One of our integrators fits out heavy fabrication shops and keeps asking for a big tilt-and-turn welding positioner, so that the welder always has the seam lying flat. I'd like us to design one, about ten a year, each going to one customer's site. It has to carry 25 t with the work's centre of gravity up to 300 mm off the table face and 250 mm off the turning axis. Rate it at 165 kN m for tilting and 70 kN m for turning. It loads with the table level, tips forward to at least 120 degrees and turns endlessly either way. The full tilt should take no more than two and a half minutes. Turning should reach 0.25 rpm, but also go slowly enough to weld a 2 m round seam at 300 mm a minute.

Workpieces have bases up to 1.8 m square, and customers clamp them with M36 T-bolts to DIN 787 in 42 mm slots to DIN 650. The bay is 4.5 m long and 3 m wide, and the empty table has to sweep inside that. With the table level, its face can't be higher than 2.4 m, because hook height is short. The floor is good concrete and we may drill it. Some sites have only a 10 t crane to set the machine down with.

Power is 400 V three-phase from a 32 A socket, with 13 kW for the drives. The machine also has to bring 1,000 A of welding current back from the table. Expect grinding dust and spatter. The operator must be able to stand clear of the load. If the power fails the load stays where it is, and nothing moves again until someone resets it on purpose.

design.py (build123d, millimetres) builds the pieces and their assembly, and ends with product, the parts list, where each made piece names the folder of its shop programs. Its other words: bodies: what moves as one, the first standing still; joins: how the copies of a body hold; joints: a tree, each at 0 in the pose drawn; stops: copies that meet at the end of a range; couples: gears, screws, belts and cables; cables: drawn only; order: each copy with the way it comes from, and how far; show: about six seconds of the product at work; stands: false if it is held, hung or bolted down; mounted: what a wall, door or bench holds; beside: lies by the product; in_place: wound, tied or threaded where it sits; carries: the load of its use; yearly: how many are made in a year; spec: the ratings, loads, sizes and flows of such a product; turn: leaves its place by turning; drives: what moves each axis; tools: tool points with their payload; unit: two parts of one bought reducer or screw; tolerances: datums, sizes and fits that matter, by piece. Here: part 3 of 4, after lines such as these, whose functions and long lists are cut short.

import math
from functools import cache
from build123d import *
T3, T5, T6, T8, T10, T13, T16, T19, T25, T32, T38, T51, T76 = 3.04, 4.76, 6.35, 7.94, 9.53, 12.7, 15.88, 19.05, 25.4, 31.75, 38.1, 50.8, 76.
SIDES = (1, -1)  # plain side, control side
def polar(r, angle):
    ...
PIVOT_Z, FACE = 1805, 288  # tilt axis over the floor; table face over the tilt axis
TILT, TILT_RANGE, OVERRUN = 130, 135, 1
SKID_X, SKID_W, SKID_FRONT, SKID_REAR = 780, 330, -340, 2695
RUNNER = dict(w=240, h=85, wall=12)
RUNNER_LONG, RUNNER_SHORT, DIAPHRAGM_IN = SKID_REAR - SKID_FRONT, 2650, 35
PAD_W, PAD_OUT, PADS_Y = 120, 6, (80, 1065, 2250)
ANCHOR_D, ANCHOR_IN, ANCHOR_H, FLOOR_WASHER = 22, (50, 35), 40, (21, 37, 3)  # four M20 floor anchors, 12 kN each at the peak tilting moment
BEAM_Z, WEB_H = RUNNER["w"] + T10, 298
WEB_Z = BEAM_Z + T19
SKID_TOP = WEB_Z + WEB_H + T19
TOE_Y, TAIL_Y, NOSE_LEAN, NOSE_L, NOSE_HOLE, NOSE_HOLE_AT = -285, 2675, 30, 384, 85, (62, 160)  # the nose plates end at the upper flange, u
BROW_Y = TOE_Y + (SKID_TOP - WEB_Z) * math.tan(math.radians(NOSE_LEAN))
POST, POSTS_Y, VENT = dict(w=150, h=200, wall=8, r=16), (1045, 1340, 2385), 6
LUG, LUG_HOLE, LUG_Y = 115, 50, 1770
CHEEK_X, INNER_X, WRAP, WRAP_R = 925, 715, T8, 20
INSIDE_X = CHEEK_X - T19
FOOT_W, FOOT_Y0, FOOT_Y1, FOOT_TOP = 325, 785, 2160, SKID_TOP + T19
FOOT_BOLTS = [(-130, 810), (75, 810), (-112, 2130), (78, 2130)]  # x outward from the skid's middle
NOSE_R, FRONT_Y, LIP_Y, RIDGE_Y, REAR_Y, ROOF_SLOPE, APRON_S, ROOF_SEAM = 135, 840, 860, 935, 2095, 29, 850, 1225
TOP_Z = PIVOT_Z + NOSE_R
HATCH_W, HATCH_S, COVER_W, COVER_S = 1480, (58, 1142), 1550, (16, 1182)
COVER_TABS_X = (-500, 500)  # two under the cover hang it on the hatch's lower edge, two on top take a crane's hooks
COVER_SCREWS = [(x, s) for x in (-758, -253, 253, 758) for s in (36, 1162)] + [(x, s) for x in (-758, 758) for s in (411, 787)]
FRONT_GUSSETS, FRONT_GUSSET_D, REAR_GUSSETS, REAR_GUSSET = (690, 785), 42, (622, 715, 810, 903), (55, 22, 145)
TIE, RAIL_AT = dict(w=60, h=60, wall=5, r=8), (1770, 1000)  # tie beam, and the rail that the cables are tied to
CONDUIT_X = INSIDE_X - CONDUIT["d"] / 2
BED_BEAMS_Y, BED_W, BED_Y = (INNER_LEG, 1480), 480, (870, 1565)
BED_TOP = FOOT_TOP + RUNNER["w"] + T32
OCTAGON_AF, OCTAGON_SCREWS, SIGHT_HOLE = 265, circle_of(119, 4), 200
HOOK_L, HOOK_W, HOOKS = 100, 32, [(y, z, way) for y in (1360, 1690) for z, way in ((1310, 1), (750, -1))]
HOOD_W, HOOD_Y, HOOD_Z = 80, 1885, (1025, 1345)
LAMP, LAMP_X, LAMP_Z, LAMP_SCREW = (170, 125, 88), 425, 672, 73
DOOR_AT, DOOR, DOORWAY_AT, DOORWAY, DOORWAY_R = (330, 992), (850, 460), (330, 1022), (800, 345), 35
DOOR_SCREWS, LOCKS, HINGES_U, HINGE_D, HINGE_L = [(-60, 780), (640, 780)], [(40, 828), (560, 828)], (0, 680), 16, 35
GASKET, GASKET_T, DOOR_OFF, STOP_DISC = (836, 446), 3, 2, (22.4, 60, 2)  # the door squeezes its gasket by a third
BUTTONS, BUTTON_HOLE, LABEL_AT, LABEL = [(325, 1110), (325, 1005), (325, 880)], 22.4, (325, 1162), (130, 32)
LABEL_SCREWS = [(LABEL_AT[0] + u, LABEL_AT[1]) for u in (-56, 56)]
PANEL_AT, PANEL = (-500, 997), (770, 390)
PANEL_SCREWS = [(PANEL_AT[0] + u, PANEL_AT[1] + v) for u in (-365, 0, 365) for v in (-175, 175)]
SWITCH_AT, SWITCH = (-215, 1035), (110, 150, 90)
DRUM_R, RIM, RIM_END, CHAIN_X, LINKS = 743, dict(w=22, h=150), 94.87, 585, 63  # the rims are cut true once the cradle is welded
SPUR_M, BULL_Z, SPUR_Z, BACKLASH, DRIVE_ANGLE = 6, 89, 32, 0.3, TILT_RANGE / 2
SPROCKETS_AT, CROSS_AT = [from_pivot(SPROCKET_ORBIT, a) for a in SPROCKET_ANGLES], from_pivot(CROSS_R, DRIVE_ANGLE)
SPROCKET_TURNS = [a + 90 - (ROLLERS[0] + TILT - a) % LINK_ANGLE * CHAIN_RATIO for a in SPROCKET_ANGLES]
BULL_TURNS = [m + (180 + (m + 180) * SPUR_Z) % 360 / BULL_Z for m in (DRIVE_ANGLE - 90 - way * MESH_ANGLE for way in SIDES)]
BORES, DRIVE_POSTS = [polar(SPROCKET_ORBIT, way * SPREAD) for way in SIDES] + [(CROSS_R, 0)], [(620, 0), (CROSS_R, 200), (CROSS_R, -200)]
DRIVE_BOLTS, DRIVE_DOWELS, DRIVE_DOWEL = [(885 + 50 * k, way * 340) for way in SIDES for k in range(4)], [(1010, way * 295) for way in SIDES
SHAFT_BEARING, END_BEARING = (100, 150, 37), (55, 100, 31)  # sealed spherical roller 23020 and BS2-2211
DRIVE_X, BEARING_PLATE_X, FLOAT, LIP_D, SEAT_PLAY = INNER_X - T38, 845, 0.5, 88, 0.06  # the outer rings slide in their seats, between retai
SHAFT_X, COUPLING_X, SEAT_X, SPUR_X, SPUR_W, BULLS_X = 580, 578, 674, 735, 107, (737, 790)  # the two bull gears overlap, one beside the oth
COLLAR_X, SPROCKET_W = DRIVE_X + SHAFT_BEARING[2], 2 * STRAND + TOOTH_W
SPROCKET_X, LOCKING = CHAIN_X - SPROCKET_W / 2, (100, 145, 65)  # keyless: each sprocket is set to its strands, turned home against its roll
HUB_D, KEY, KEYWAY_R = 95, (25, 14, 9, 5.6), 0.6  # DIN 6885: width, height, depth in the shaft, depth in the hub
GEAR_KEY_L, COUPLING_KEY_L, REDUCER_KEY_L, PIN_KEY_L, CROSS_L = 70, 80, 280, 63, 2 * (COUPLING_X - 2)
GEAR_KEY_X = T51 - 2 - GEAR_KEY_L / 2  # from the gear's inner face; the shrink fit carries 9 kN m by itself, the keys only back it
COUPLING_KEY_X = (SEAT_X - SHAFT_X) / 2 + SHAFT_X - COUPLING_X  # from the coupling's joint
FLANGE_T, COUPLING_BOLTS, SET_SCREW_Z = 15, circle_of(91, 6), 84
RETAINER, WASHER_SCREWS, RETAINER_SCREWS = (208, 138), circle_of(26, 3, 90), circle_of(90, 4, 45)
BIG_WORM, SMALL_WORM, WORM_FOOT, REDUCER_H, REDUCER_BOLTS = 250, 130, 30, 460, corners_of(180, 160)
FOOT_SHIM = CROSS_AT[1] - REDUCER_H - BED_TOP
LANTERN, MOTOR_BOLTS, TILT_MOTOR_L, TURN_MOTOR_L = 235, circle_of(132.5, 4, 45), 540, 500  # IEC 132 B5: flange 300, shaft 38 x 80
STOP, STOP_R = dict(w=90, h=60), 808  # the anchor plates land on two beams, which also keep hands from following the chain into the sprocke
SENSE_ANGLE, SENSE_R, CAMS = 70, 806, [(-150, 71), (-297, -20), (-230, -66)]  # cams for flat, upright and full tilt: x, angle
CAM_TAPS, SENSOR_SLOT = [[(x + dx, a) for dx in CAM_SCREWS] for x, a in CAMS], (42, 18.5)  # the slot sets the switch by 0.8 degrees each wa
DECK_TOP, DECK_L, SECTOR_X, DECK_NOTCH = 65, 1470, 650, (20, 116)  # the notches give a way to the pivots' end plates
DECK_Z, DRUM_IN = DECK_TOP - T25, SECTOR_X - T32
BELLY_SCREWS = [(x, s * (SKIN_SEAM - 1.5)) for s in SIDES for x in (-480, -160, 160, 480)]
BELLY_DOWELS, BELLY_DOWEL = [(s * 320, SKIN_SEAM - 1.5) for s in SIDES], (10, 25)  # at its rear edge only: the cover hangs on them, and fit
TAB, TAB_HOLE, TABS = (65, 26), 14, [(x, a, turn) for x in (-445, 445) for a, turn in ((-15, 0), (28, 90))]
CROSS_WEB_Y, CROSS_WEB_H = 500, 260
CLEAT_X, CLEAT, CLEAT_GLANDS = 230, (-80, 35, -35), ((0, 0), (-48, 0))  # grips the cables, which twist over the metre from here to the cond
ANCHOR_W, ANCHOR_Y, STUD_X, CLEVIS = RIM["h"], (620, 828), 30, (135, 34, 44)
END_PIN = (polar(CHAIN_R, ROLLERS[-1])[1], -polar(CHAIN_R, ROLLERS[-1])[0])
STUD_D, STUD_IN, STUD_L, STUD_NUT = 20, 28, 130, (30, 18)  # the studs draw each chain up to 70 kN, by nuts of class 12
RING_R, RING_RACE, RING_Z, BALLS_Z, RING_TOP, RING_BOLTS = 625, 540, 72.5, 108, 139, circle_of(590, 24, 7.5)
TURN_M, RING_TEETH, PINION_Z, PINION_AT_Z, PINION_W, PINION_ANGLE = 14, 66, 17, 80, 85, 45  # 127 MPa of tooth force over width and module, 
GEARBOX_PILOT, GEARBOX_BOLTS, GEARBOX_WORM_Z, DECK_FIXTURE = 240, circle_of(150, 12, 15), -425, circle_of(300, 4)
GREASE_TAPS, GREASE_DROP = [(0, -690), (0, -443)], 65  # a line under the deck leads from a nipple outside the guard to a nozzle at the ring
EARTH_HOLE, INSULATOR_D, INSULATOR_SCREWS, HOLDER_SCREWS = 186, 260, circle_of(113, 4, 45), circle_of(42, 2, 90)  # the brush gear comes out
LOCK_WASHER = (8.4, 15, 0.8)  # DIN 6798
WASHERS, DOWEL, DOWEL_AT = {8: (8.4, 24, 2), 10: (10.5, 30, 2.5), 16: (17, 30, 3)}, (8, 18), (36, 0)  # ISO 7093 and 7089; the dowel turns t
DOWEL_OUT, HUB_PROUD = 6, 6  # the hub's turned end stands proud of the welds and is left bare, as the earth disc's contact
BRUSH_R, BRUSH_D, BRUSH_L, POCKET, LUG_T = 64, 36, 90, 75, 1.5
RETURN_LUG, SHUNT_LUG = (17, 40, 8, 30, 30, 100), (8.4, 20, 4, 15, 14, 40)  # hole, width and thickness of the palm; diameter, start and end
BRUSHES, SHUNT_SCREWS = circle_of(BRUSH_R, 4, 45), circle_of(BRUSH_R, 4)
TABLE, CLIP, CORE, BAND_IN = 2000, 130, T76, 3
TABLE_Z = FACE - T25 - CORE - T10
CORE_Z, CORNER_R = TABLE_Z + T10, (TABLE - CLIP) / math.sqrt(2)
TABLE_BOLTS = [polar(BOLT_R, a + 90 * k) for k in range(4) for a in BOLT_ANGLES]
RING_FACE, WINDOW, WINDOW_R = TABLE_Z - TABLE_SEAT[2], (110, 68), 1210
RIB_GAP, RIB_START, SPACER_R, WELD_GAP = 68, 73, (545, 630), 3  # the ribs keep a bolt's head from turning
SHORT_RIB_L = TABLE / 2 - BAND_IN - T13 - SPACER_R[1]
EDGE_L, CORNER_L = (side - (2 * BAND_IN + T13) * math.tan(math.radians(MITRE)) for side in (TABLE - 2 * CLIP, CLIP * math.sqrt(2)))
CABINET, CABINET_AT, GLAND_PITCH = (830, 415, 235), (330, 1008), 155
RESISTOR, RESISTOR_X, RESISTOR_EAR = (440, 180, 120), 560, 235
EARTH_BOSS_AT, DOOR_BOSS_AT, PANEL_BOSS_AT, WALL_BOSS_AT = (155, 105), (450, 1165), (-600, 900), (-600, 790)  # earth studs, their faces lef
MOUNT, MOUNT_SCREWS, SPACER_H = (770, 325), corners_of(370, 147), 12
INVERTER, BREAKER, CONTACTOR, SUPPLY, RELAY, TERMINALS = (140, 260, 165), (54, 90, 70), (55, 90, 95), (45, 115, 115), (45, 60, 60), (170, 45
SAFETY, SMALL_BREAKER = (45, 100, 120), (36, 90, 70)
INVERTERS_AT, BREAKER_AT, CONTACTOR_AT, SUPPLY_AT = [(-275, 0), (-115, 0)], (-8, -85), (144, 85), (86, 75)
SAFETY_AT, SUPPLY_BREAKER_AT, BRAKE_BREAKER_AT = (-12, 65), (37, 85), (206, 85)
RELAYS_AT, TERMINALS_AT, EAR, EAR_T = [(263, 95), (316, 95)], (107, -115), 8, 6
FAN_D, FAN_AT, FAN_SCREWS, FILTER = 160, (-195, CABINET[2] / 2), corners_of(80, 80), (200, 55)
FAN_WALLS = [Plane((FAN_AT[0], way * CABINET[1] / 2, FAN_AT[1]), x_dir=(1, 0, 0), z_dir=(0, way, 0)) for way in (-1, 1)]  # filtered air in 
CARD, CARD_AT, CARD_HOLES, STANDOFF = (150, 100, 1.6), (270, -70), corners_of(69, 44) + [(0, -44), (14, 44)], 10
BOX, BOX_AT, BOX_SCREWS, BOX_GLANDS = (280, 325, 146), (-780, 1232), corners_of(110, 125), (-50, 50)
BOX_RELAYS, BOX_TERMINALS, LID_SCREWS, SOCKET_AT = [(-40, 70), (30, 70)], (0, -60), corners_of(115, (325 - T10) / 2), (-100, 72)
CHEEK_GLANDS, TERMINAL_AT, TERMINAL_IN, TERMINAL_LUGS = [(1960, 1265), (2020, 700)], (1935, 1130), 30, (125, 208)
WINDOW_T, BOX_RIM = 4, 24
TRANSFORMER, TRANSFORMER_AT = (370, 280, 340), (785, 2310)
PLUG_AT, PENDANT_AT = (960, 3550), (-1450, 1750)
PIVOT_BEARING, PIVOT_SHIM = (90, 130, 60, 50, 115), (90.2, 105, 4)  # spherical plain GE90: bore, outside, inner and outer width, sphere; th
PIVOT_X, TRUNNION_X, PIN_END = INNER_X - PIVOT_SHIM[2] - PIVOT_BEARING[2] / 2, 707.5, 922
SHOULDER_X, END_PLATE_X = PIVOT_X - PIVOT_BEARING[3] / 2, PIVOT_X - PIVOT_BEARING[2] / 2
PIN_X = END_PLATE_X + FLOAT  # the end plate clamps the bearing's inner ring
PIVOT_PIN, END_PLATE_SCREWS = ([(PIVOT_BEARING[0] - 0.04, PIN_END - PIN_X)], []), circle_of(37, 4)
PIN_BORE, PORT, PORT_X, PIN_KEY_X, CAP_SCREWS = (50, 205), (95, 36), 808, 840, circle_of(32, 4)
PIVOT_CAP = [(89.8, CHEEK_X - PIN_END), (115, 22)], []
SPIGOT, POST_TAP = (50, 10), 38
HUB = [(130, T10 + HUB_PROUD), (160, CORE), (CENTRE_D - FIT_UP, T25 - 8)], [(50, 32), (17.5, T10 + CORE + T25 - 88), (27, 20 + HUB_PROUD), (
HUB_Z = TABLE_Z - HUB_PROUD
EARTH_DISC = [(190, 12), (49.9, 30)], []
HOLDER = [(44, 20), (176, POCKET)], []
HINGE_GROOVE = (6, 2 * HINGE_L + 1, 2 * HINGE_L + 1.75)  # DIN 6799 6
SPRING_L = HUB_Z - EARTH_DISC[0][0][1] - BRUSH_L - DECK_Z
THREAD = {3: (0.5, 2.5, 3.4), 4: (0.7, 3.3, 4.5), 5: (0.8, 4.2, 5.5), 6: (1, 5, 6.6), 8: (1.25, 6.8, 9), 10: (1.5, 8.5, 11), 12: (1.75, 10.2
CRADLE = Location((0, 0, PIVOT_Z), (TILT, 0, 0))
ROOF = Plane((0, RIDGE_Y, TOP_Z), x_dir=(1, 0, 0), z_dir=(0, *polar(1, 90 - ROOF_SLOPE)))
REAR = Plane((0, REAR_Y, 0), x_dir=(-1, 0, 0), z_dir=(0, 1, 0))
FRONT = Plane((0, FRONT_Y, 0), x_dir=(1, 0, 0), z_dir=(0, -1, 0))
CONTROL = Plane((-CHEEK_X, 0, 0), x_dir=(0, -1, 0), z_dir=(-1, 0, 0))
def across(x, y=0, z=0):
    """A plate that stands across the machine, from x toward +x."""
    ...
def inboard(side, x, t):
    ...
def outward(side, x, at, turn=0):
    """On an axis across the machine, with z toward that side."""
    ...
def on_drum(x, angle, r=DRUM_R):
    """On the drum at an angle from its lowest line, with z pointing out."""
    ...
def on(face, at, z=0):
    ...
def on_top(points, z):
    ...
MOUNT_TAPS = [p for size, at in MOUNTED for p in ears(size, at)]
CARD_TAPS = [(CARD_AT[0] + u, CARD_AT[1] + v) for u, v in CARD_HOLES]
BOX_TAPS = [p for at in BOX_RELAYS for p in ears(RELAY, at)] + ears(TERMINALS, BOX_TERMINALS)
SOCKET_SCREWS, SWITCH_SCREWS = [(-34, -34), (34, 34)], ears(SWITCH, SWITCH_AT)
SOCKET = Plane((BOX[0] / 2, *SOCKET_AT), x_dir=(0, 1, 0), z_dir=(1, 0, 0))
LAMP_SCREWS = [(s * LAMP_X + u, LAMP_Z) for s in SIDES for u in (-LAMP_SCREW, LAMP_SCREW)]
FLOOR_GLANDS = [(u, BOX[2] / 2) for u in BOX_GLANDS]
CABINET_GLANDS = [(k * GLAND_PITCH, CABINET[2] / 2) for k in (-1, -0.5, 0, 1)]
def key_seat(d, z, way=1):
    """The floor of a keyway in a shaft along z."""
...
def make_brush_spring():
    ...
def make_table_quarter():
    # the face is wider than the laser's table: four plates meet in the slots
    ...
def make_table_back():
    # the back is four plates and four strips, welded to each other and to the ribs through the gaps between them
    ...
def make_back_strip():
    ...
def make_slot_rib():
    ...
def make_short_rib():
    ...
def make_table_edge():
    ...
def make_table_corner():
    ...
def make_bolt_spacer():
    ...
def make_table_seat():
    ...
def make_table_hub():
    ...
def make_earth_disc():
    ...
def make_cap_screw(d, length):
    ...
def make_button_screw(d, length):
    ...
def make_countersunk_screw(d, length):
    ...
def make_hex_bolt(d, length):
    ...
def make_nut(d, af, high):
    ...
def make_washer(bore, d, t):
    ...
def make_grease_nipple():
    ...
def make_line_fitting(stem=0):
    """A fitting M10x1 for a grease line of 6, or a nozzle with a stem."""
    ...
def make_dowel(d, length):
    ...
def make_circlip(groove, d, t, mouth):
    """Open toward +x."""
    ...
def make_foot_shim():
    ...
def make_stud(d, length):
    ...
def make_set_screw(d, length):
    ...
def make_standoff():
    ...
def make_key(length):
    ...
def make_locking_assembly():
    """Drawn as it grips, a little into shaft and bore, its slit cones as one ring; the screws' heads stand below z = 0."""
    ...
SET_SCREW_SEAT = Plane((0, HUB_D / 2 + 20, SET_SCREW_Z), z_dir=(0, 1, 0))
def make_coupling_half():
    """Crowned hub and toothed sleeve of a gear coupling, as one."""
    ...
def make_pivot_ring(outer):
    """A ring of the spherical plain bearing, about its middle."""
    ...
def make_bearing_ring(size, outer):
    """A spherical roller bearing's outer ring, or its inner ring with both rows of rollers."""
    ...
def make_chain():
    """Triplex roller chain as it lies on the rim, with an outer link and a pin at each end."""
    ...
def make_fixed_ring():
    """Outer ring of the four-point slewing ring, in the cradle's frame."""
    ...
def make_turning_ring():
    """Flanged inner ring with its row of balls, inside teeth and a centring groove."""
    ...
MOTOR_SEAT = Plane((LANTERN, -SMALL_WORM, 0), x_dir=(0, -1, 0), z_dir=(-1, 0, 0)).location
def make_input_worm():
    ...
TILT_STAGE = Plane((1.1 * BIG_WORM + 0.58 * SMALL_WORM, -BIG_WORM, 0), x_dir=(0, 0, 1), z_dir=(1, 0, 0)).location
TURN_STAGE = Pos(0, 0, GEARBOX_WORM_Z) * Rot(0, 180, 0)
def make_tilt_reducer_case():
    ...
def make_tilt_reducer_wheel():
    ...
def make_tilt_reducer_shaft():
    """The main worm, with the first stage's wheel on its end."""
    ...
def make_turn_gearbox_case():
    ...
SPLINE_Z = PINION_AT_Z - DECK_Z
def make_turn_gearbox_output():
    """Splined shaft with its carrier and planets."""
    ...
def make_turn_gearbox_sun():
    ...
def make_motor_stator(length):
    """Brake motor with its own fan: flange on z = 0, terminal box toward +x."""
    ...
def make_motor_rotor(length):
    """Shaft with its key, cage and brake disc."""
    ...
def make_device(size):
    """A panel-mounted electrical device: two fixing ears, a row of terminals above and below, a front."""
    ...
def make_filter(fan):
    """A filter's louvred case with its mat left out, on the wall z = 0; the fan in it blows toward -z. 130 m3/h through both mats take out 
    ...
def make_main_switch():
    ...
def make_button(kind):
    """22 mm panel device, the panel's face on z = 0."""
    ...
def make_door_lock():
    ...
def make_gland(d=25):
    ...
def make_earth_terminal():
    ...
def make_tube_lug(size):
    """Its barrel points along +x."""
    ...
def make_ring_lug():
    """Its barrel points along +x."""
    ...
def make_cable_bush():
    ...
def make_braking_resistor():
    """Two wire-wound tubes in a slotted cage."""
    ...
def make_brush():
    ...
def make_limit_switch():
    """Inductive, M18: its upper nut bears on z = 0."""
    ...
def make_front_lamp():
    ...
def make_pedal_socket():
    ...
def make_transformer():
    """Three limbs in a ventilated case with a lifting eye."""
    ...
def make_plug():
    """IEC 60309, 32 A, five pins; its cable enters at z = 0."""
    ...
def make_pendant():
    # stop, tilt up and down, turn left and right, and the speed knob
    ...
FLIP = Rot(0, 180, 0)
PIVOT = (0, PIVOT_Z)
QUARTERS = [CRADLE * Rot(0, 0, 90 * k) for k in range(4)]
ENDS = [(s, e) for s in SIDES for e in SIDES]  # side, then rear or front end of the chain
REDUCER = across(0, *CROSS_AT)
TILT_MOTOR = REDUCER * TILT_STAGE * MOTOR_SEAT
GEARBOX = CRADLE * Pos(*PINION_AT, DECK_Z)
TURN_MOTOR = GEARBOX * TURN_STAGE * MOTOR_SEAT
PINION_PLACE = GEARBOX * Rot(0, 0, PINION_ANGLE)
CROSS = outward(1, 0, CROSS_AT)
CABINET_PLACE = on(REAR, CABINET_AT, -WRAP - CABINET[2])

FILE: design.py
MOUNT_PLACE = on(REAR, DOORWAY_AT, -WRAP - CABINET[2] + T3 + SPACER_H)
CABINET_ENDS = [CABINET_PLACE * inboard(s, CABINET[0] / 2 - T6 - 5, T6) for s in SIDES]  # control side first
FAN_PLACE, OUTLET_PLACE = (CABINET_PLACE * wall.location for wall in FAN_WALLS)
BOX_PLACE = on(CONTROL, BOX_AT)
BOX_FLOOR = BOX_PLACE * Plane.XZ.offset(BOX[1] / 2 - T10).location
GLANDS = [*(on(CABINET_ENDS[0], p, T6) for p in CABINET_GLANDS), *(on(CABINET_ENDS[1], p) * FLIP for p in CABINET_GLANDS),
          *(on(CONTROL, (-y, z)) for y, z in CHEEK_GLANDS), *(on(BOX_FLOOR, p, T10) for p in FLOOR_GLANDS), CRADLE * outward(-1, CLEAT_X + T8, CLEAT_GLANDS[1])]
HOLDER_Z, HOLDER_TOP = DECK_Z - HOLDER[0][0][1], DECK_Z + POCKET
SHUNTS = [CRADLE * Rot(0, 0, 90 * k) * Pos(BRUSH_R, 0, HOLDER_TOP) * Rot(0, 0, 157.5) for k in range(4)]  # each lug points at the brush across the holder
BOSSES = [CABINET_PLACE * Plane((EARTH_BOSS_AT[0], T3 - CABINET[1] / 2, EARTH_BOSS_AT[1]), x_dir=(0, 0, -1), z_dir=(0, 1, 0)).location,
          *(on(REAR, at, z) * Rot(180, 0, 0) for at, z in ((DOOR_BOSS_AT, DOOR_OFF), (PANEL_BOSS_AT, 0), (WALL_BOSS_AT, -WRAP)))]  # earth frame, door and service panel
BONDS = [at * Pos(0, 0, SPACER_H) for at in BOSSES]
SHAFTS, AXLES = ([(s, k) for s in SIDES for k in range(count)] for count in (2, 3))  # side, then upper sprocket, lower sprocket or pinion
HALVES = [outward(s, COUPLING_X, CROSS_AT) * Rot(turn, 0, 0) for s in SIDES for turn in (0, 180)]  # on the pinion, on the cross shaft
FLOOR_ANCHORS = [(s * SKID_X + way * (SKID_W / 2 - ANCHOR_IN[0]), SKID_FRONT + (RUNNER_SHORT if (s, way) == (-1, 1) else RUNNER_LONG) - ANCHOR_IN[1]) for s in SIDES for way in SIDES]
RETURN_LUGS = [*(CRADLE * Pos(0, 0, HOLDER_Z - k * RETURN_LUG[2]) * Rot(180, 0, 180 * k) for k in (0, 1)),
               *(outward(1, TERMINAL_IN - INSIDE_X + k * RETURN_LUG[2], TERMINAL_AT, a) for k, a in enumerate(TERMINAL_LUGS))]  # two on the brush holder, two on the terminal
DOOR_FACE = DOOR_OFF + T3
HINGE_AXIS = (REAR_Y + HINGE_D / 2, DOOR_AT[1] + DOOR[1] / 2 + math.sqrt((HINGE_D / 2) ** 2 - (HINGE_D / 2 - DOOR_FACE) ** 2))
HINGES = [outward(1, -u - HINGE_L - 0.25, HINGE_AXIS, 180) for u in HINGES_U]
NOSE_WAY = Vector(0, *polar(1, 180 - NOSE_LEAN))
SHEET_SCREWS = {"roof": [on(ROOF, p, T3) for p in COVER_SCREWS], "panel": [on(REAR, p, T3) for p in PANEL_SCREWS], "door": [on(REAR, p, DOOR_FACE) for p in DOOR_SCREWS]}


def runner(side, outer):
    way = -side if outer else side
    return Plane((side * SKID_X - way * SKID_W / 2, SKID_FRONT, RUNNER["w"] / 2), x_dir=(0, 0, way), z_dir=(0, 1, 0)).location


def facing_rear(x, y, z):
    return Plane((x, y, z), x_dir=(-1, 0, 0), z_dir=(0, 1, 0)).location


def lying(side, z, t):
    """A plate on a skid, turned over on the control side."""
    return Pos(side * SKID_X, 0, z) if side > 0 else Pos(side * SKID_X, 0, z + t) * FLIP


def nose_plate(side):
    middle = Vector(side * SKID_X, BROW_Y, SKID_TOP) - Vector(0, *polar(NOSE_L / 2, 90 - NOSE_LEAN))
    return Plane(middle + NOSE_WAY * (T13 * (side < 0)), x_dir=(side, 0, 0), z_dir=NOSE_WAY * side).location


def table_bar(start, way):
    """A flat bar on edge between the table's plates."""
    return Plane((*start, CORE_Z + CORE / 2), x_dir=(0, 0, 1), z_dir=(*way, 0)).location


def sprocket_axis(side, k, x):
    return outward(side, x, SPROCKETS_AT[k], SPROCKET_TURNS[k])


def gear_axis(side, k, x):
    return outward(side, x, SPROCKETS_AT[k], BULL_TURNS[k])


def in_drive(side, x, at=(0, 0)):
    """In the plates of one side's tilt drive."""
    return on(outward(side, x, PIVOT, DRIVE_ANGLE - 90), at)


def stop_beam(end):
    """Under the rear or the front anchor plates, as they lie at the end of the overrun."""
    tilt = -OVERRUN if end > 0 else TILT_RANGE + OVERRUN
    return Location((0, 0, PIVOT_Z), (tilt, 0, 0)) * across(-INNER_X, end * (STOP_R + STOP["w"] / 2), DECK_TOP - STOP["h"] / 2)


def standing(turn):
    """A tab on edge, its middle on the origin."""
    return Rot(0, 0, turn) * Plane.XZ.offset(-T6 / 2).location


def resistor(side):
    return facing_rear(side * RESISTOR_X, BED_BEAMS_Y[1] + RUNNER["h"], FOOT_TOP + RUNNER["w"] / 2)


def chain_end(side, end, z):
    return CRADLE * Pos(side * CHAIN_X, end * END_PIN[0], z)


if __name__ == "__main__":
    assembly = Compound(children=[
        *[runner(s, outer) * make_runner() for s, outer in ((1, True), (1, False), (-1, True))],  # Runner
        runner(-1, False) * make_short_runner(),  # Short runner-1
        *[facing_rear(s * SKID_X, SKID_FRONT + y, RUNNER["w"] / 2) * make_diaphragm() for s, long in zip(SIDES, (RUNNER_LONG, RUNNER_SHORT)) for y in (DIAPHRAGM_IN, long - 2 * DIAPHRAGM_IN)],  # Diaphragm
        *[facing_rear(s * SKID_X, y - T19 / 2, RUNNER["w"] / 2) * make_bearer() for s in SIDES for y in PADS_Y[:2]],  # Bearer
        *[Pos(s * SKID_X, y, RUNNER["w"]) * make_packer() for s in SIDES for y in PADS_Y],  # Packer
        *[Pos(s * SKID_X, (TOE_Y + TAIL_Y) / 2, BEAM_Z) * make_lower_flange() for s in SIDES],  # Lower flange
        *[across(s * SKID_X - T13 / 2, 0, WEB_Z) * make_skid_web() for s in SIDES],  # Skid web
        *[Pos(s * SKID_X + way * (T13 + POST["w"]) / 2, y, WEB_Z) * make_post() for s in SIDES for way in SIDES for y in POSTS_Y],  # Post
        lying(1, SKID_TOP - T19, T19) * make_plain_flange(),  # Plain flange-1
        lying(-1, SKID_TOP - T19, T19) * make_control_flange(),  # Control flange-1
        *[nose_plate(s) * make_nose_plate() for s in SIDES],  # Nose plate
        *[facing_rear(s * SKID_X, TAIL_Y, (BEAM_Z + SKID_TOP) / 2) * make_tail_plate() for s in SIDES],  # Tail plate
        facing_rear(-SKID_X - SKID_W / 2, LUG_Y, 2) * make_lashing_lug(),  # Lashing lug-1
        *[Pos(*p, ANCHOR_H) * make_stud(20, ANCHOR_H) for p in FLOOR_ANCHORS],  # Floor anchor
        *[Pos(*p, RUNNER["wall"]) * make_washer(*FLOOR_WASHER) for p in FLOOR_ANCHORS],  # Floor washer
        *[Pos(*p, RUNNER["wall"] + FLOOR_WASHER[2]) * make_nut(20, 30, 18) for p in FLOOR_ANCHORS],  # Floor nut
        *[lying(s, SKID_TOP, T19) * make_foot_plate() for s in SIDES],  # Foot plate
        *[Pos(s * (SKID_X + x), y, FOOT_TOP) * make_hex_bolt(20, 40) for s in SIDES for x, y in FOOT_BOLTS],  # Foot bolt
        inboard(1, INSIDE_X, T19) * make_plain_cheek(),  # Plain cheek-1
        inboard(-1, INSIDE_X, T19) * make_control_cheek(),  # Control cheek-1
        *[inboard(s, INNER_X, T19) * make_inner_cheek() for s in SIDES],  # Inner cheek
        *[stop_beam(e) * make_stop_beam() for e in SIDES],  # Stop beam
        *[Pos(s * CONDUIT_X, 0, 0) * make_conduit() for s in SIDES],  # Conduit
        *[Pos(s * (INNER_X + INSIDE_X) / 2, 0, 0) * make_nose_band() for s in SIDES],  # Nose band
        Location() * make_apron(),  # Apron-1
        Location() * make_roof(),  # Roof-1
        Location() * make_rear_wall(),  # Rear wall-1
        *[inboard(s, x - T13 / 2, T13) * make_front_gusset() for s in SIDES for x in FRONT_GUSSETS],  # Front gusset
        *[across(s * x - T13 / 2, REAR_Y, FOOT_TOP) * make_rear_gusset() for s in SIDES for x in REAR_GUSSETS],  # Rear gusset
        *[inboard(s, CHEEK_X - T25 - 4, T25) * make_lifting_eye() for s in SIDES],  # Lifting eye
        across(-INNER_X, LIP_Y + TIE["w"] / 2, TOP_Z - WRAP - TIE["h"] / 2) * make_tie_beam(),  # Tie beam-1
        *[Plane((INSIDE_X, y + RUNNER["h"], FOOT_TOP + RUNNER["w"] / 2), x_dir=(0, 0, -1), z_dir=(-1, 0, 0)).location * make_bed_beam() for y in BED_BEAMS_Y],  # Bed beam
        Pos(0, 0, BED_TOP - T32) * make_bed_plate(),  # Bed plate-1
        across(-INSIDE_X, *RAIL_AT) * make_cable_rail(),  # Cable rail-1
        BRACKET * make_switch_bracket(),  # Switch bracket-1
        *[at * make_limit_switch() for at in SENSORS[:3]],  # Limit switch
        *[at * make_limit_switch() for at in SENSORS[3:]],  # Final limit switch
        *[at * Pos(0, 0, -T6 - 4) * make_nut(18, 24, 4) for at in SENSORS],  # Limit switch nut
        on(ROOF, (0, sum(COVER_S) / 2)) * make_roof_cover(),  # Roof cover-1
        *[at * make_button_screw(8, 12) for group in SHEET_SCREWS.values() for at in group],  # Cover screw
        *[outward(s, CHEEK_X, CROSS_AT) * make_shaft_cover() for s in SIDES],  # Shaft cover
        *[on(outward(s, CHEEK_X, CROSS_AT), p, T6) * make_button_screw(8, 20) for s in SIDES for p in OCTAGON_SCREWS],  # Shaft cover screw
        *[Plane((-CHEEK_X, y, z), x_dir=(-1, 0, 0), z_dir=(0, way, 0)).location * make_cable_hook() for y, z, way in HOOKS],  # Cable hook
        inboard(-1, CHEEK_X, HOOD_W) * make_terminal_hood(),  # Terminal hood-1
        *[outward(s, INNER_X, PIVOT) * make_pivot_boss() for s in SIDES],  # Pivot boss
        *[outward(s, PIN_X, PIVOT) * make_pivot_pin() for s in SIDES],  # Pivot pin
        *[outward(s, PIN_KEY_X, PIVOT) * key_seat(PIVOT_BEARING[0], 0, -1).location * make_key(PIN_KEY_L) for s in SIDES],  # Pin key
        *[outward(s, PIVOT_X, PIVOT) * make_pivot_ring(False) for s in SIDES],  # Pivot bearing inner
        *[outward(s, INNER_X - PIVOT_SHIM[2], PIVOT) * make_washer(*PIVOT_SHIM) for s in SIDES],  # Pivot shim
        *[outward(s, END_PLATE_X - T10, PIVOT) * make_end_plate() for s in SIDES],  # End plate
        *[on(outward(s, END_PLATE_X - T10, PIVOT), p) * FLIP * make_cap_screw(8, 25) for s in SIDES for p in END_PLATE_SCREWS],  # End plate screw
        *[outward(s, END_PLATE_X - T10, PIVOT) * make_cable_bush() for s in SIDES],  # Cable bush
        *[outward(s, PIN_END, PIVOT) * make_pivot_cap() for s in SIDES],  # Pivot cap
        *[on(outward(s, CHEEK_X, PIVOT), p, PIVOT_CAP[0][1][1]) * make_hex_bolt(10, 40) for s in SIDES for p in CAP_SCREWS],  # Cap bolt
        *[in_drive(s, DRIVE_X) * make_drive_plate() for s in SIDES],  # Drive plate
        *[in_drive(s, BEARING_PLATE_X + T38) * Rot(180, 0, 0) * make_bearing_plate() for s in SIDES],  # Bearing plate
        *[in_drive(s, INNER_X - SPIGOT[1], p) * make_drive_post() for s in SIDES for p in DRIVE_POSTS],  # Drive post
        *[at * make_hex_bolt(24, 60) for s in SIDES for at in (*(in_drive(s, BEARING_PLATE_X + T38, p) for p in DRIVE_POSTS), *(in_drive(s, DRIVE_X, p) * FLIP for p in DRIVE_POSTS))],  # Post bolt
        *[in_drive(s, DRIVE_X, p) * FLIP * make_hex_bolt(20, 55) for s in SIDES for p in DRIVE_BOLTS],  # Drive bolt
        *[in_drive(s, INNER_X + T19 - DRIVE_DOWEL[1], p) * make_dowel(*DRIVE_DOWEL) for s in SIDES for p in DRIVE_DOWELS],  # Drive dowel
        *[in_drive(s, DRIVE_X - T8, p) * make_bearing_retainer() for s in SIDES for p in BORES],  # Bearing retainer
        *[in_drive(s, DRIVE_X - T8, p) * FLIP * make_hex_bolt(10, 25) for s in SIDES for p in RETAINER_TAPS],  # Retainer bolt
        *[outward(s, DRIVE_X, [*SPROCKETS_AT, CROSS_AT][k]) * make_bearing_ring(SHAFT_BEARING, True) for s, k in AXLES],  # Shaft bearing outer
        *[outward(s, DRIVE_X, [*SPROCKETS_AT, CROSS_AT][k]) * make_bearing_ring(SHAFT_BEARING, False) for s, k in AXLES],  # Shaft bearing inner
        *[outward(s, BEARING_PLATE_X, [*SPROCKETS_AT, CROSS_AT][k]) * make_bearing_ring(END_BEARING, True) for s, k in AXLES],  # End bearing outer
        *[outward(s, BEARING_PLATE_X, [*SPROCKETS_AT, CROSS_AT][k]) * make_bearing_ring(END_BEARING, False) for s, k in AXLES],  # End bearing inner
        *[gear_axis(s, 0, SHAFT_X) * make_upper_shaft() for s in SIDES],  # Upper shaft
        *[gear_axis(s, 1, SHAFT_X) * make_lower_shaft() for s in SIDES],  # Lower shaft
        *[gear_axis(s, k, BULLS_X[k]) * key_seat(HUB_D, GEAR_KEY_X, way).location * make_key(GEAR_KEY_L) for s, k in SHAFTS for way in SIDES],  # Gear key
        *[gear_axis(s, k, BULLS_X[k]) * make_bull_gear() for s, k in SHAFTS],  # Bull gear
        *[sprocket_axis(s, k, SPROCKET_X) * make_sprocket() for s, k in SHAFTS],  # Sprocket
        *[sprocket_axis(s, k, SPROCKET_X + SPROCKET_W - LOCKING[2]) * make_locking_assembly() for s, k in SHAFTS],  # Locking assembly
        *[outward(s, SHAFT_X, CROSS_AT) * make_spur_pinion() for s in SIDES],  # Spur pinion
        *[at * make_coupling_half() for at in HALVES],  # Coupling half
        *[at * key_seat(HUB_D, COUPLING_KEY_X, way).location * make_key(COUPLING_KEY_L) for at in HALVES for way in SIDES],  # Coupling key
        *[at * SET_SCREW_SEAT.location * make_set_screw(12, 20) for at in HALVES],  # Set screw
        *[on(at, p, FLANGE_T) * make_hex_bolt(12, 45) for at in HALVES[1::2] for p in COUPLING_BOLTS],  # Coupling bolt
        *[on(at, p, FLANGE_T) * make_nut(12, 18, 10.8) for at in HALVES[::2] for p in COUPLING_BOLTS],  # Coupling nut
        CROSS * make_cross_shaft(),  # Cross shaft-1
        CROSS * key_seat(HUB_D, 0).location * make_key(REDUCER_KEY_L),  # Reducer key-1
        *[Pos(*p, BED_TOP) * Rot(0, 0, 180 * (p[0] > 0)) * make_foot_shim() for p in BED_TAPS],  # Foot shim
        REDUCER * make_tilt_reducer_case(),  # Tilt reducer case-1
        CROSS * make_tilt_reducer_wheel(),  # Tilt reducer wheel-1
        REDUCER * make_tilt_reducer_shaft(),  # Tilt reducer shaft-1
        REDUCER * TILT_STAGE * make_input_worm(),  # Tilt reducer worm-1
        *[Pos(*p, BED_TOP + FOOT_SHIM + WORM_FOOT) * make_hex_bolt(24, 60) for p in BED_TAPS],  # Reducer bolt
        TILT_MOTOR * make_motor_stator(TILT_MOTOR_L),  # Tilt motor stator-1
        TILT_MOTOR * make_motor_rotor(TILT_MOTOR_L),  # Tilt motor rotor-1
        *[on(motor, p, -16) * FLIP * make_cap_screw(12, 35) for motor in (TILT_MOTOR, TURN_MOTOR) for p in MOTOR_BOLTS],  # Motor screw
        CRADLE * Pos(0, 0, DECK_Z) * make_deck(),  # Deck-1
        CRADLE * Pos(0, 0, DECK_TOP) * make_ring_seat(),  # Ring seat-1
        *[CRADLE * inboard(s, DRUM_IN, T32) * make_sector() for s in SIDES],  # Sector
        *[CRADLE * facing_rear(0, s * CROSS_WEB_Y - T25 / 2, DECK_Z - CROSS_WEB_H / 2) * make_cross_web() for s in SIDES],  # Cross web
        *[CRADLE * inboard(s, CLEAT_X, T8) * make_cable_cleat() for s in SIDES],  # Cable cleat
        *[CRADLE * outward(s, DRUM_IN, (0, 0)) * make_trunnion() for s in SIDES],  # Trunnion
        *[CRADLE * outward(s, PIVOT_X, (0, 0)) * make_pivot_ring(True) for s in SIDES],  # Pivot bearing outer
        *[CRADLE * inboard(s, CHAIN_X - RIM["h"] / 2, RIM["h"]) * make_rim() for s in SIDES],  # Rim
        CRADLE * make_front_skin(),  # Front skin-1
        CRADLE * make_rear_skin(),  # Rear skin-1
        *[CRADLE * Rot(0, 0, a) * make_seam_strip() for a in (0, 180)],  # Seam strip
        CRADLE * make_belly_cover(),  # Belly cover-1
        *[CRADLE * on_drum(x, a).location * make_button_screw(8, 16) for x, a in BELLY_SCREWS],  # Belly screw
        *[CRADLE * on_drum(x, a, DRUM_R - T5 - T8).location * make_dowel(*BELLY_DOWEL) for x, a in BELLY_DOWELS],  # Belly dowel
        *[CRADLE * on_drum(x, a).location * standing(turn) * make_cover_tab() for x, a, turn in TABS],  # Cover tab
        *[on(ROOF, (x, HATCH_S[1] - T6 / 2 - 0.5)) * FLIP * standing(0) * make_cover_tab() for x in COVER_TABS_X],  # Cover tab
        *[on(ROOF, (x, sum(COVER_S) / 2), T3) * standing(0) * make_cover_tab() for x in COVER_TABS_X],  # Cover tab
        *[CRADLE * on_drum(x, a).location * make_limit_cam() for x, a in CAMS],  # Limit cam
        *[CRADLE * on_drum(x, a, DRUM_R + T25).location * make_countersunk_screw(5, 30) for taps in CAM_TAPS for x, a in taps],  # Cam screw
        *[CRADLE * Pos(0, 0, DECK_TOP) * Rot(0, 0, a) * make_ring_guard() for a in (180, 0)],  # Ring guard
        *[CRADLE * Pos(s * CHAIN_X, 0, DECK_TOP) * Rot(0, 0, 90 - 90 * e) * make_anchor_plate() for s, e in ENDS],  # Anchor plate
        *[chain_end(s, e, END_PIN[1]) * make_chain_clevis() for s, e in ENDS],  # Chain clevis
        *[chain_end(s, e, CLEVIS[2] - STUD_IN + STUD_L) * Pos(way * STUD_X, 0) * make_stud(STUD_D, STUD_L) for s, e in ENDS for way in SIDES],  # Anchor stud
        *[chain_end(s, e, DECK_TOP + T38 + k * STUD_NUT[1]) * Pos(way * STUD_X, 0) * make_nut(STUD_D, *STUD_NUT) for k in (0, 1) for s, e in ENDS for way in SIDES],  # Anchor nut
        *[CRADLE * across(s * CHAIN_X) * make_chain() for s in SIDES],  # Chain
        CRADLE * make_fixed_ring(),  # Fixed ring-1
        CRADLE * make_turning_ring(),  # Turning ring-1
        *[on(CRADLE, p, DECK_Z) * FLIP * make_cap_screw(20, 70) for p in RING_BOLTS],  # Ring screw
        *[CRADLE * at * make_grease_nipple() for at in (*(seat.location for seat in RACE_TAPS), Pos(*GREASE_TAPS[0], DECK_TOP))],  # Grease nipple
        *[on(CRADLE, p, DECK_Z) * FLIP * make_line_fitting() for p in GREASE_TAPS],  # Line fitting
        on(CRADLE, GREASE_TAPS[1], DECK_TOP) * make_line_fitting(PINION_AT_Z + PINION_W / 2 - DECK_TOP),  # Grease nozzle-1
        GEARBOX * make_turn_gearbox_case(),  # Turn gearbox case-1
        PINION_PLACE * make_turn_gearbox_output(),  # Turn gearbox output-1
        GEARBOX * make_turn_gearbox_sun(),  # Turn gearbox sun-1
        GEARBOX * TURN_STAGE * make_input_worm(),  # Turn gearbox worm-1
        *[on(GEARBOX, p, -25) * FLIP * make_cap_screw(16, 50) for p in GEARBOX_BOLTS],  # Gearbox screw
        TURN_MOTOR * make_motor_stator(TURN_MOTOR_L),  # Turn motor stator-1
        TURN_MOTOR * make_motor_rotor(TURN_MOTOR_L),  # Turn motor rotor-1
        PINION_PLACE * Pos(0, 0, SPLINE_Z) * make_turn_pinion(),  # Turn pinion-1

        PINION_PLACE * Pos(0, 0, SPLINE_Z + PINION_W) * make_shaft_washer(),  # Shaft washer-1
        *[on(PINION_PLACE, p, SPLINE_Z + PINION_W + T8) * make_countersunk_screw(10, 25) for p in WASHER_SCREWS],  # Washer screw
        CRADLE * Pos(0, 0, DECK_Z - T13) * make_insulator(),  # Insulator-1
        *[on(CRADLE, p, DECK_Z - T13) * FLIP * make_washer(*WASHERS[10]) for p in INSULATOR_SCREWS],  # Insulator washer
        *[on(CRADLE, p, DECK_Z - T13 - WASHERS[10][2]) * FLIP * make_cap_screw(10, 30) for p in INSULATOR_SCREWS],  # Insulator screw
        CRADLE * Pos(0, 0, HOLDER_Z) * make_brush_holder(),  # Brush holder-1
        *[on(CRADLE, p, DECK_Z - T13) * FLIP * make_washer(*WASHERS[8]) for p in HOLDER_SCREWS],  # Holder washer
        *[on(CRADLE, p, DECK_Z - T13 - WASHERS[8][2]) * FLIP * make_cap_screw(8, 25) for p in HOLDER_SCREWS],  # Holder screw
        *[on(CRADLE, p, DECK_Z) * make_brush_spring() for p in BRUSHES],  # Brush spring
        *[on(CRADLE, p, DECK_Z + SPRING_L) * make_brush() for p in BRUSHES],  # Brush
        *[at * make_tube_lug(SHUNT_LUG) for at in SHUNTS],  # Shunt lug
        *[at * Pos(0, 0, SHUNT_LUG[2]) * make_washer(*LOCK_WASHER) for at in SHUNTS],  # Shunt washer
        *[at * Pos(0, 0, SHUNT_LUG[2] + LOCK_WASHER[2]) * make_button_screw(8, 16) for at in SHUNTS],  # Shunt screw
        *[at * make_ring_lug() for at in BONDS],  # Ring lug
        *[at * Pos(0, 0, LUG_T) * make_washer(*LOCK_WASHER) for at in BONDS],  # Lock washer
        *[at * Pos(0, 0, LUG_T + LOCK_WASHER[2]) * make_button_screw(8, 12) for at in BONDS],  # Terminal screw
        *[at * make_tube_lug(RETURN_LUG) for at in RETURN_LUGS],  # Cable lug
        *[at * Pos(0, 0, RETURN_LUG[2]) * make_washer(*WASHERS[16]) for at in RETURN_LUGS[1::2]],  # Lug washer
        *[at * Pos(0, 0, RETURN_LUG[2] + WASHERS[16][2]) * make_cap_screw(16, 40) for at in RETURN_LUGS[1::2]],  # Lug screw
        *[CRADLE * outward(s, CLEAT_X + T8, CLEAT_GLANDS[0]) * make_gland(32) for s in SIDES],  # Return gland
        *[q * Pos(0, 0, FACE - T25) * make_table_quarter() for q in QUARTERS],  # Table quarter
        *[q * Pos(0, 0, TABLE_Z) * make_table_back() for q in QUARTERS],  # Table back
        *[q * Rot(0, 0, 45) * Pos(0, 0, TABLE_Z) * make_back_strip() for q in QUARTERS],  # Back strip
        *[q * Rot(0, 0, 45) * table_bar((RIB_START, s * (RIB_GAP + T16) / 2), (1, 0)) * make_slot_rib() for q in QUARTERS for s in SIDES],  # Slot rib
        *[q * table_bar((0, y), (0, 1)) * make_short_rib() for q in QUARTERS for y in (SPACER_R[0] - 0.1 - SHORT_RIB_L, SPACER_R[1])],  # Short rib
        *[q * table_bar((-EDGE_L / 2, TABLE / 2 - BAND_IN - T13 / 2), (1, 0)) * make_table_edge() for q in QUARTERS],  # Table edge
        *[q * Rot(0, 0, -45) * table_bar((-CORNER_L / 2, CORNER_R - BAND_IN - T13 / 2), (1, 0)) * make_table_corner() for q in QUARTERS],  # Table corner
        *[q * Pos(0, 0, CORE_Z) * make_bolt_spacer() for q in QUARTERS],  # Bolt spacer
        CRADLE * Pos(0, 0, TABLE_Z) * FLIP * make_table_seat(),  # Table seat-1
        CRADLE * Pos(0, 0, HUB_Z) * make_table_hub(),  # Table hub-1
        CRADLE * Pos(0, 0, HUB_Z - EARTH_DISC[0][0][1]) * make_earth_disc(),  # Earth disc-1
        on(CRADLE, DOWEL_AT, HUB_Z - DOWEL_OUT) * make_dowel(*DOWEL),  # Disc dowel-1
        CRADLE * Pos(0, 0, HUB_Z + HUB[1][0][1] + HUB[1][1][1]) * make_cap_screw(16, 50),  # Disc screw-1
        *[on(CRADLE, p, FACE - T25) * make_cap_screw(24, 120) for p in TABLE_BOLTS],  # Table screw
        CABINET_PLACE * make_cabinet(),  # Cabinet-1
        *[at * make_cabinet_end() for at in CABINET_ENDS],  # Cabinet end
        FAN_PLACE * make_filter(True),  # Cabinet fan-1
        OUTLET_PLACE * make_filter(False),  # Outlet filter-1
        *[on(at, p, -T3) * FLIP * make_cap_screw(4, 12) for at in (FAN_PLACE, OUTLET_PLACE) for p in FAN_SCREWS],  # Fan screw
        *[at * make_mount_spacer() for at in [on(MOUNT_PLACE, p, -SPACER_H) for p in MOUNT_SCREWS] + BOSSES],  # Mount spacer
        MOUNT_PLACE * make_mounting_plate(),  # Mounting plate-1
        *[on(MOUNT_PLACE, p, T6) * make_button_screw(8, 16) for p in MOUNT_SCREWS],  # Mount screw
        on(MOUNT_PLACE, INVERTERS_AT[0], T6) * make_device(INVERTER),  # Tilt inverter-1
        on(MOUNT_PLACE, INVERTERS_AT[1], T6) * make_device(INVERTER),  # Turn inverter-1
        on(MOUNT_PLACE, BREAKER_AT, T6) * make_device(BREAKER),  # Circuit breaker-1
        on(MOUNT_PLACE, CONTACTOR_AT, T6) * make_device(CONTACTOR),  # Main contactor-1
        on(MOUNT_PLACE, SUPPLY_AT, T6) * make_device(SUPPLY),  # Power supply-1
        *[on(MOUNT_PLACE, p, T6) * make_device(RELAY) for p in RELAYS_AT],  # Brake contactor
        on(MOUNT_PLACE, TERMINALS_AT, T6) * make_device(TERMINALS),  # Terminal strip-1
        on(MOUNT_PLACE, SAFETY_AT, T6) * make_device(SAFETY),  # Safety relay-1
        on(MOUNT_PLACE, SUPPLY_BREAKER_AT, T6) * make_device(SMALL_BREAKER),  # Supply breaker-1
        on(MOUNT_PLACE, BRAKE_BREAKER_AT, T6) * make_device(BREAKER),  # Brake breaker-1
        *[on(MOUNT_PLACE, p, T6 + EAR_T) * make_cap_screw(5, 12) for p in MOUNT_TAPS],  # Device screw
        *[on(MOUNT_PLACE, p, T6) * make_standoff() for p in CARD_TAPS],  # Standoff
        on(MOUNT_PLACE, CARD_AT, T6 + STANDOFF) * make_logic_card(),  # Logic card-1
        *[on(MOUNT_PLACE, p, T6 + STANDOFF + CARD[2]) * make_cap_screw(3, 6) for p in CARD_TAPS],  # Card screw
        *[resistor(s) * make_braking_resistor() for s in SIDES],  # Braking resistor
        *[resistor(s) * Pos(u, 0, 4) * make_button_screw(8, 16) for s in SIDES for u in (-RESISTOR_EAR, RESISTOR_EAR)],  # Mount screw
        on(REAR, DOOR_AT, DOOR_OFF) * make_door(),  # Door-1
        on(REAR, DOOR_AT, DOOR_OFF - GASKET_T) * make_door_gasket(),  # Door gasket-1
        *[at * make_hinge_pin() for at in HINGES],  # Hinge pin
        *[at * Pos(0, 0, HINGE_L + 0.5) * make_hinge_eye() for at in HINGES],  # Hinge eye
        *[at * Pos(0, 0, HINGE_GROOVE[1]) * make_circlip(HINGE_GROOVE[0], 12, 0.7, 5.3) for at in HINGES],  # Hinge clip
        *[on(REAR, p, DOOR_FACE) * make_door_lock() for p in LOCKS],  # Door lock
        on(REAR, LABEL_AT, DOOR_FACE) * make_label_plate(),  # Label plate-1
        *[on(REAR, p, DOOR_FACE + T3) * make_button_screw(3, 6) for p in LABEL_SCREWS],  # Label screw
        on(REAR, BUTTONS[0], DOOR_FACE) * make_button("lamp"),  # Pilot lamp-1
        on(REAR, BUTTONS[1], DOOR_FACE) * make_button("selector"),  # Reset switch-1
        on(REAR, BUTTONS[2], DOOR_FACE) * make_washer(*STOP_DISC),  # Stop disc-1
        on(REAR, BUTTONS[2], DOOR_FACE + STOP_DISC[2]) * make_button("stop"),  # Stop button-1
        *[on(REAR, p, DOOR_OFF - 6) * make_nut(22, 28, 6) for p in BUTTONS],  # Button nut
        on(REAR, PANEL_AT) * make_service_panel(),  # Service panel-1
        on(REAR, SWITCH_AT, T3) * make_main_switch(),  # Main switch-1
        *[on(REAR, p, T3 + EAR_T) * make_cap_screw(5, 16) for p in SWITCH_SCREWS],  # Switch screw
        *[on(REAR, p, -4.7) * make_nut(5, 8, 4.7) for p in SWITCH_SCREWS],  # Switch nut
        BOX_PLACE * make_side_box(),  # Side box-1
        BOX_PLACE * Plane.XZ.offset(-BOX[1] / 2).location * make_box_top(),  # Box top-1
        BOX_FLOOR * make_box_floor(),  # Box floor-1
        *[on(BOX_PLACE, p, T6) * make_button_screw(8, 16) for p in BOX_SCREWS],  # Mount screw
        *[on(BOX_PLACE, p, T6) * make_device(RELAY) for p in BOX_RELAYS],  # Lamp relay
        on(BOX_PLACE, BOX_TERMINALS, T6) * make_device(TERMINALS),  # Terminal strip-2
        *[on(BOX_PLACE, p, T6 + EAR_T) * make_cap_screw(5, 12) for p in BOX_TAPS],  # Device screw
        BOX_PLACE * SOCKET.location * make_pedal_socket(),  # Pedal socket-1
        *[on(BOX_PLACE * SOCKET.location, p, EAR_T) * make_cap_screw(5, 12) for p in SOCKET_SCREWS],  # Device screw
        BOX_PLACE * Pos(0, 0, BOX[2]) * make_box_window(),  # Box window-1
        BOX_PLACE * Pos(0, 0, BOX[2] + WINDOW_T) * make_box_frame(),  # Box frame-1
        *[on(BOX_PLACE, p, BOX[2] + WINDOW_T + T3) * make_button_screw(4, 16) for p in LID_SCREWS],  # Window screw
        *[at * make_gland() for at in GLANDS],  # Gland
        on(CONTROL, (-TERMINAL_AT[0], TERMINAL_AT[1])) * make_earth_terminal(),  # Earth terminal-1
        *[on(FRONT, (s * LAMP_X, LAMP_Z)) * make_front_lamp() for s in SIDES],  # Front lamp
        *[on(FRONT, p, 20) * make_cap_screw(6, 30) for p in LAMP_SCREWS],  # Lamp screw
        Pos(*TRANSFORMER_AT, SKID_TOP) * make_transformer(),  # Transformer-1
        *[Pos(SKID_X + x, y, SKID_TOP - T19) * FLIP * make_hex_bolt(16, 40) for x, y in TRANSFORMER_HOLES],  # Transformer bolt
        facing_rear(*PLUG_AT, 44) * make_plug(),  # Plug-1
        Pos(*PENDANT_AT, 0) * make_pendant(),  # Pendant-1
    ])


# ---------------------------------------------------------------- product
BLUE, YELLOW = "#0b62cc paint", "#f0b41e paint"
S235, S355, DC01, ALLOY, CASE = "mild steel S235", "structural steel S355", "steel DC01", "alloy steel 42CrMo4", "case-hardening steel 16MnCr5"
MADE = {
    (S355, BLUE): ["Runner", "Short runner", "Diaphragm", "Bearer", "Packer", "Lower flange", "Skid web", "Post", "Plain flange", "Control flange", "Nose plate", "Tail plate", "Lashing lug",
                   "Foot plate", "Plain cheek", "Control cheek", "Inner cheek", "Roof", "Rear wall", "Front gusset", "Rear gusset", "Lifting eye", "Tie beam", "Cable rail", "Bed beam", "Bed plate", "Stop beam",
                   "Pivot boss", "Pivot cap", "Drive plate", "Bearing plate", "Drive post", "Bearing retainer", "Deck", "Ring seat", "Sector", "Cross web", "Trunnion",
                   "Rim", "Anchor plate", "Table quarter", "Table back", "Back strip", "Slot rib", "Short rib", "Bolt spacer", "Table seat", "Table hub"],
    (S355, YELLOW): ["Table edge", "Table corner"],
    (S235, BLUE): ["Nose band", "Apron", "Conduit", "Switch bracket", "Roof cover", "Shaft cover", "Cable hook", "Terminal hood", "Door", "Service panel", "Hinge pin", "Hinge eye", "Mount spacer",
                   "Cabinet", "Cabinet end", "Side box", "Box top", "Box floor", "Box frame", "Front skin", "Rear skin", "Belly cover", "Seam strip", "Cover tab", "Limit cam", "Ring guard", "Cable cleat"],
    (ALLOY, BLUE): ["Chain clevis"],
    (ALLOY, "steel"): ["Pivot pin", "Upper shaft", "Lower shaft", "Cross shaft", "Bull gear"],
    (CASE, "blackened steel"): ["Sprocket", "Spur pinion", "Turn pinion"],
    (S235, "zinc steel"): ["Shaft washer", "End plate"],
    ("galvanised steel DX51D", "zinc steel"): ["Mounting plate"],
    ("aluminium 5052-H32", "aluminium"): ["Label plate"],
    ("brass C360", "brass"): ["Brush holder"],
    ("copper", "copper"): ["Earth disc"],
    ("spring steel", "steel"): ["Brush spring"],
    ("phenolic laminate", "brown plastic"): ["Insulator"],
    ("foam", "black rubber"): ["Door gasket"],
    ("acrylic", "clear"): ["Box window"],
    ("FR4", "green plastic"): ["Logic card"],
}
# Screws in the drives, the table and the brush gear go in with threadlocker, which is not listed as a join
STANDARD = {
    "Foot bolt": "ISO4017 M20x40", "Cap bolt": "ISO4017 M10x40", "Retainer bolt": "ISO4017 M10x25", "Reducer bolt": "ISO4017 M24x60", "Transformer bolt": "ISO4017 M16x40",
    "Post bolt": "ISO4017 M24x60", "Drive bolt": "ISO4017 M20x55", "Coupling bolt": "ISO4017 M12x45", "Coupling nut": "ISO4032 M12", "Floor washer": "ISO7089 M20", "Floor nut": "ISO4032 M20",
    "Cover screw": "ISO7380 M8x12", "Shaft cover screw": "ISO7380 M8x20", "Mount screw": "ISO7380 M8x16", "Belly screw": "ISO7380 M8x16", "Terminal screw": "ISO7380 M8x12", "Shunt screw": "ISO7380 M8x16",
    "Label screw": "ISO7380 M3x6", "Window screw": "ISO7380 M4x16",
    "Washer screw": "ISO10642 M10x25", "Set screw": "ISO4026 M12x20", "Anchor nut": "ISO4032 M20",
    "Motor screw": "ISO4762 M12x35", "Cam screw": "ISO10642 M5x30", "Ring screw": "ISO4762 M20x70", "Gearbox screw": "ISO4762 M16x50", "Insulator screw": "ISO4762 M10x30",
    "Holder screw": "ISO4762 M8x25", "End plate screw": "ISO4762 M8x25", "Lug screw": "ISO4762 M16x40", "Lug washer": "ISO7089 M16", "Disc screw": "ISO4762 M16x50", "Device screw": "ISO4762 M5x12", "Card screw": "ISO4762 M3x6", "Lamp screw": "ISO4762 M6x30",
    "Switch screw": "ISO4762 M5x16", "Switch nut": "ISO4032 M5", "Fan screw": "ISO4762 M4x12", "Hinge clip": "DIN6799 6",
    "Disc dowel": "ISO2338 8x18", "Belly dowel": "ISO2338 10x25", "Drive dowel": "ISO2338 16x50",
}
PAINTED_OVER = ["Foot bolt", "Transformer bolt", "Cap bolt", "Cover screw", "Belly screw", "Shaft cover screw", "Anchor nut", "Cam screw"]


def thread(d, z0, z1, male=True, pitch=None):
    return {"male": male, "d": d, "pitch": pitch or THREAD[d][0], "from": [0, 0, z0], "to": [0, 0, z1]}


def tapped(places, d, deep, pitch=None):
    return [{**thread(d, 0, 0, False, pitch), "from": list(at.position), "to": list((at * Pos(0, 0, -deep)).position)} for at in places]


def unit(name, finish, kg, threads=None, material="steel"):
    return {"bought": name, "finish": finish, "material": material, "grams": round(1000 * kg), **({"threads": threads} if threads else {})}


TILT_REDUCER = "double worm reducer, centres 250 and 130, 40:1 x 10:1, 10 kN m rated, 16 peak, hollow shaft 95 H7, IEC 132 B5, oil bath"
TURN_GEARBOX = "worm and planetary slewing gearbox, 35:1 x 36:1, 20 kN m rated, 30 peak, spline 10x92x102, IEC 132 B5, oil bath"
TILT_MOTOR_NAME = "brake motor IEC 132M B5, 400 V 7.5 kW 1450 rpm 15 A, spring brake 100 N m"
TURN_MOTOR_NAME = "brake motor IEC 132S B5, 400 V 5.5 kW 1450 rpm 11 A, spring brake 75 N m, separate fan"
SLEWING_RING = "four-point ball slewing ring bearing 1250, sealed, flanged inner ring with hardened inside teeth m14 z66"
SHAFT_NAME, END_NAME = "sealed spherical roller bearing 23020 C3, 100x150x37", "sealed spherical roller bearing BS2-2211, 55x100x31"
PIVOT_NAME = "sealed maintenance-free spherical plain bearing GE90, 90x130x60, 1370 kN"
MOTOR_TAPS = [on(MOTOR_SEAT, p) * FLIP for p in MOTOR_BOLTS]
BOUGHT = {
    "Table screw": unit("socket cap screw ISO 4762 M24x120 10.9", BLUE, 0.53, [thread(24, 0, -120)]),
    "Anchor stud": unit(f"stud DIN 976 M{STUD_D}x{STUD_L} 12.9", BLUE, 0.27, [thread(STUD_D, 0, -STUD_L)]),
    "Floor anchor": unit("resin anchor stud M20x260", "zinc steel", 0.1, [thread(20, 0, -ANCHOR_H)]),  # only what stands out of the concrete
    "Insulator washer": unit("large washer ISO 7093 M10", "zinc steel", 0.012), "Holder washer": unit("large washer ISO 7093 M8", "zinc steel", 0.006),
    "Grease nipple": unit("grease nipple DIN 71412 A M10x1", "zinc steel", 0.007, [thread(10, 0, -5.5, pitch=1)]),
    "Line fitting": unit("straight fitting M10x1 for a grease line of 6", "zinc steel", 0.02, [thread(10, 0, -8, pitch=1)]),
    "Grease nozzle": unit("grease nozzle M10x1 for open gears", "brass", 0.03, [thread(10, 0, -8, pitch=1)], "brass"),
    "Cabinet fan": unit("filter fan IP54, 24 V 24 W, 230 m3/h", "grey plastic", 1.1, tapped([Pos(*p) * FLIP for p in FAN_SCREWS], 4, 12), "plastic"),
    "Outlet filter": unit("hooded roof vent with filter mat, IP54", "grey plastic", 0.6, tapped([Pos(*p) * FLIP for p in FAN_SCREWS], 4, 12), "plastic"),
    "Gear key": unit(f"parallel key DIN 6885 A 25x14x{GEAR_KEY_L}", "steel", 0.18), "Pin key": unit(f"parallel key DIN 6885 A 25x14x{PIN_KEY_L}", "steel", 0.16),
    "Coupling key": unit(f"parallel key DIN 6885 A 25x14x{COUPLING_KEY_L}", "steel", 0.2), "Reducer key": unit(f"parallel key DIN 6885 A 25x14x{REDUCER_KEY_L}", "steel", 0.75),
    "Shaft bearing outer": unit(SHAFT_NAME, "steel", 0.8), "Shaft bearing inner": unit(SHAFT_NAME, "steel", 1.4),
    "End bearing outer": unit(END_NAME, "steel", 0.4), "End bearing inner": unit(END_NAME, "steel", 0.6),
    "Pivot bearing outer": unit(PIVOT_NAME, "steel", 1.4), "Pivot bearing inner": unit(PIVOT_NAME, "steel", 1.4),
    "Pivot shim": unit("shim pack 90 x 105, 1 to 7 thick", "steel", 0.07), "Foot shim": unit("slotted shim pack 75 x 75, 3 to 10 thick", "steel", 0.2),
    "Locking assembly": unit("self-centring cone clamping set 100x145x65, 14 kN m", "steel", 4.3),
    "Coupling half": unit("half of a gear coupling, 13 kN m, bore 95 H7, 0.75 deg", "blackened steel", 9, tapped([SET_SCREW_SEAT.location], 12, 20)),
    "Chain": unit(f"triplex roller chain ANSI 120H-3, through-hardened pins, 547 kN, {LINKS} links with two connecting links", "blackened steel", 45),
    "Fixed ring": unit(SLEWING_RING, "blackened steel", 148, tapped([Pos(*p, RING_Z) * FLIP for p in RING_BOLTS], 20, 42) + tapped([at.location for at in RACE_TAPS], 10, 10, 1)),
    "Turning ring": unit(SLEWING_RING, "blackened steel", 220, tapped(on_top(TABLE_BOLTS, RING_FACE), 24, RING_FACE - RING_TOP - 2)),
    "Tilt reducer case": unit(TILT_REDUCER, "grey paint", 270, tapped([TILT_STAGE * at for at in MOTOR_TAPS], 12, 24), "cast iron"),
    "Tilt reducer wheel": unit(TILT_REDUCER, "bronze", 85), "Tilt reducer shaft": unit(TILT_REDUCER, "steel", 42), "Tilt reducer worm": unit(TILT_REDUCER, "steel", 5),
    "Turn gearbox case": unit(TURN_GEARBOX, "grey paint", 112, tapped([TURN_STAGE * at for at in MOTOR_TAPS], 12, 24), "cast iron"),
    "Turn gearbox output": unit(TURN_GEARBOX, "steel", 49, tapped([Pos(*p, SPLINE_Z + PINION_W - 0.5) for p in WASHER_SCREWS], 10, 24)),
    "Turn gearbox sun": unit(TURN_GEARBOX, "bronze", 18), "Turn gearbox worm": unit(TURN_GEARBOX, "steel", 5),
    "Tilt motor stator": unit(TILT_MOTOR_NAME, "#4d6a80 paint", 62), "Tilt motor rotor": unit(TILT_MOTOR_NAME, "steel", 24),
    "Turn motor stator": unit(TURN_MOTOR_NAME, "#4d6a80 paint", 54), "Turn motor rotor": unit(TURN_MOTOR_NAME, "steel", 20),
    "Brush": unit(f"copper-graphite earthing brush {BRUSH_D} x {BRUSH_L} with a shunt of 70 mm2, 250 A", "copper", 0.5, material="copper"),
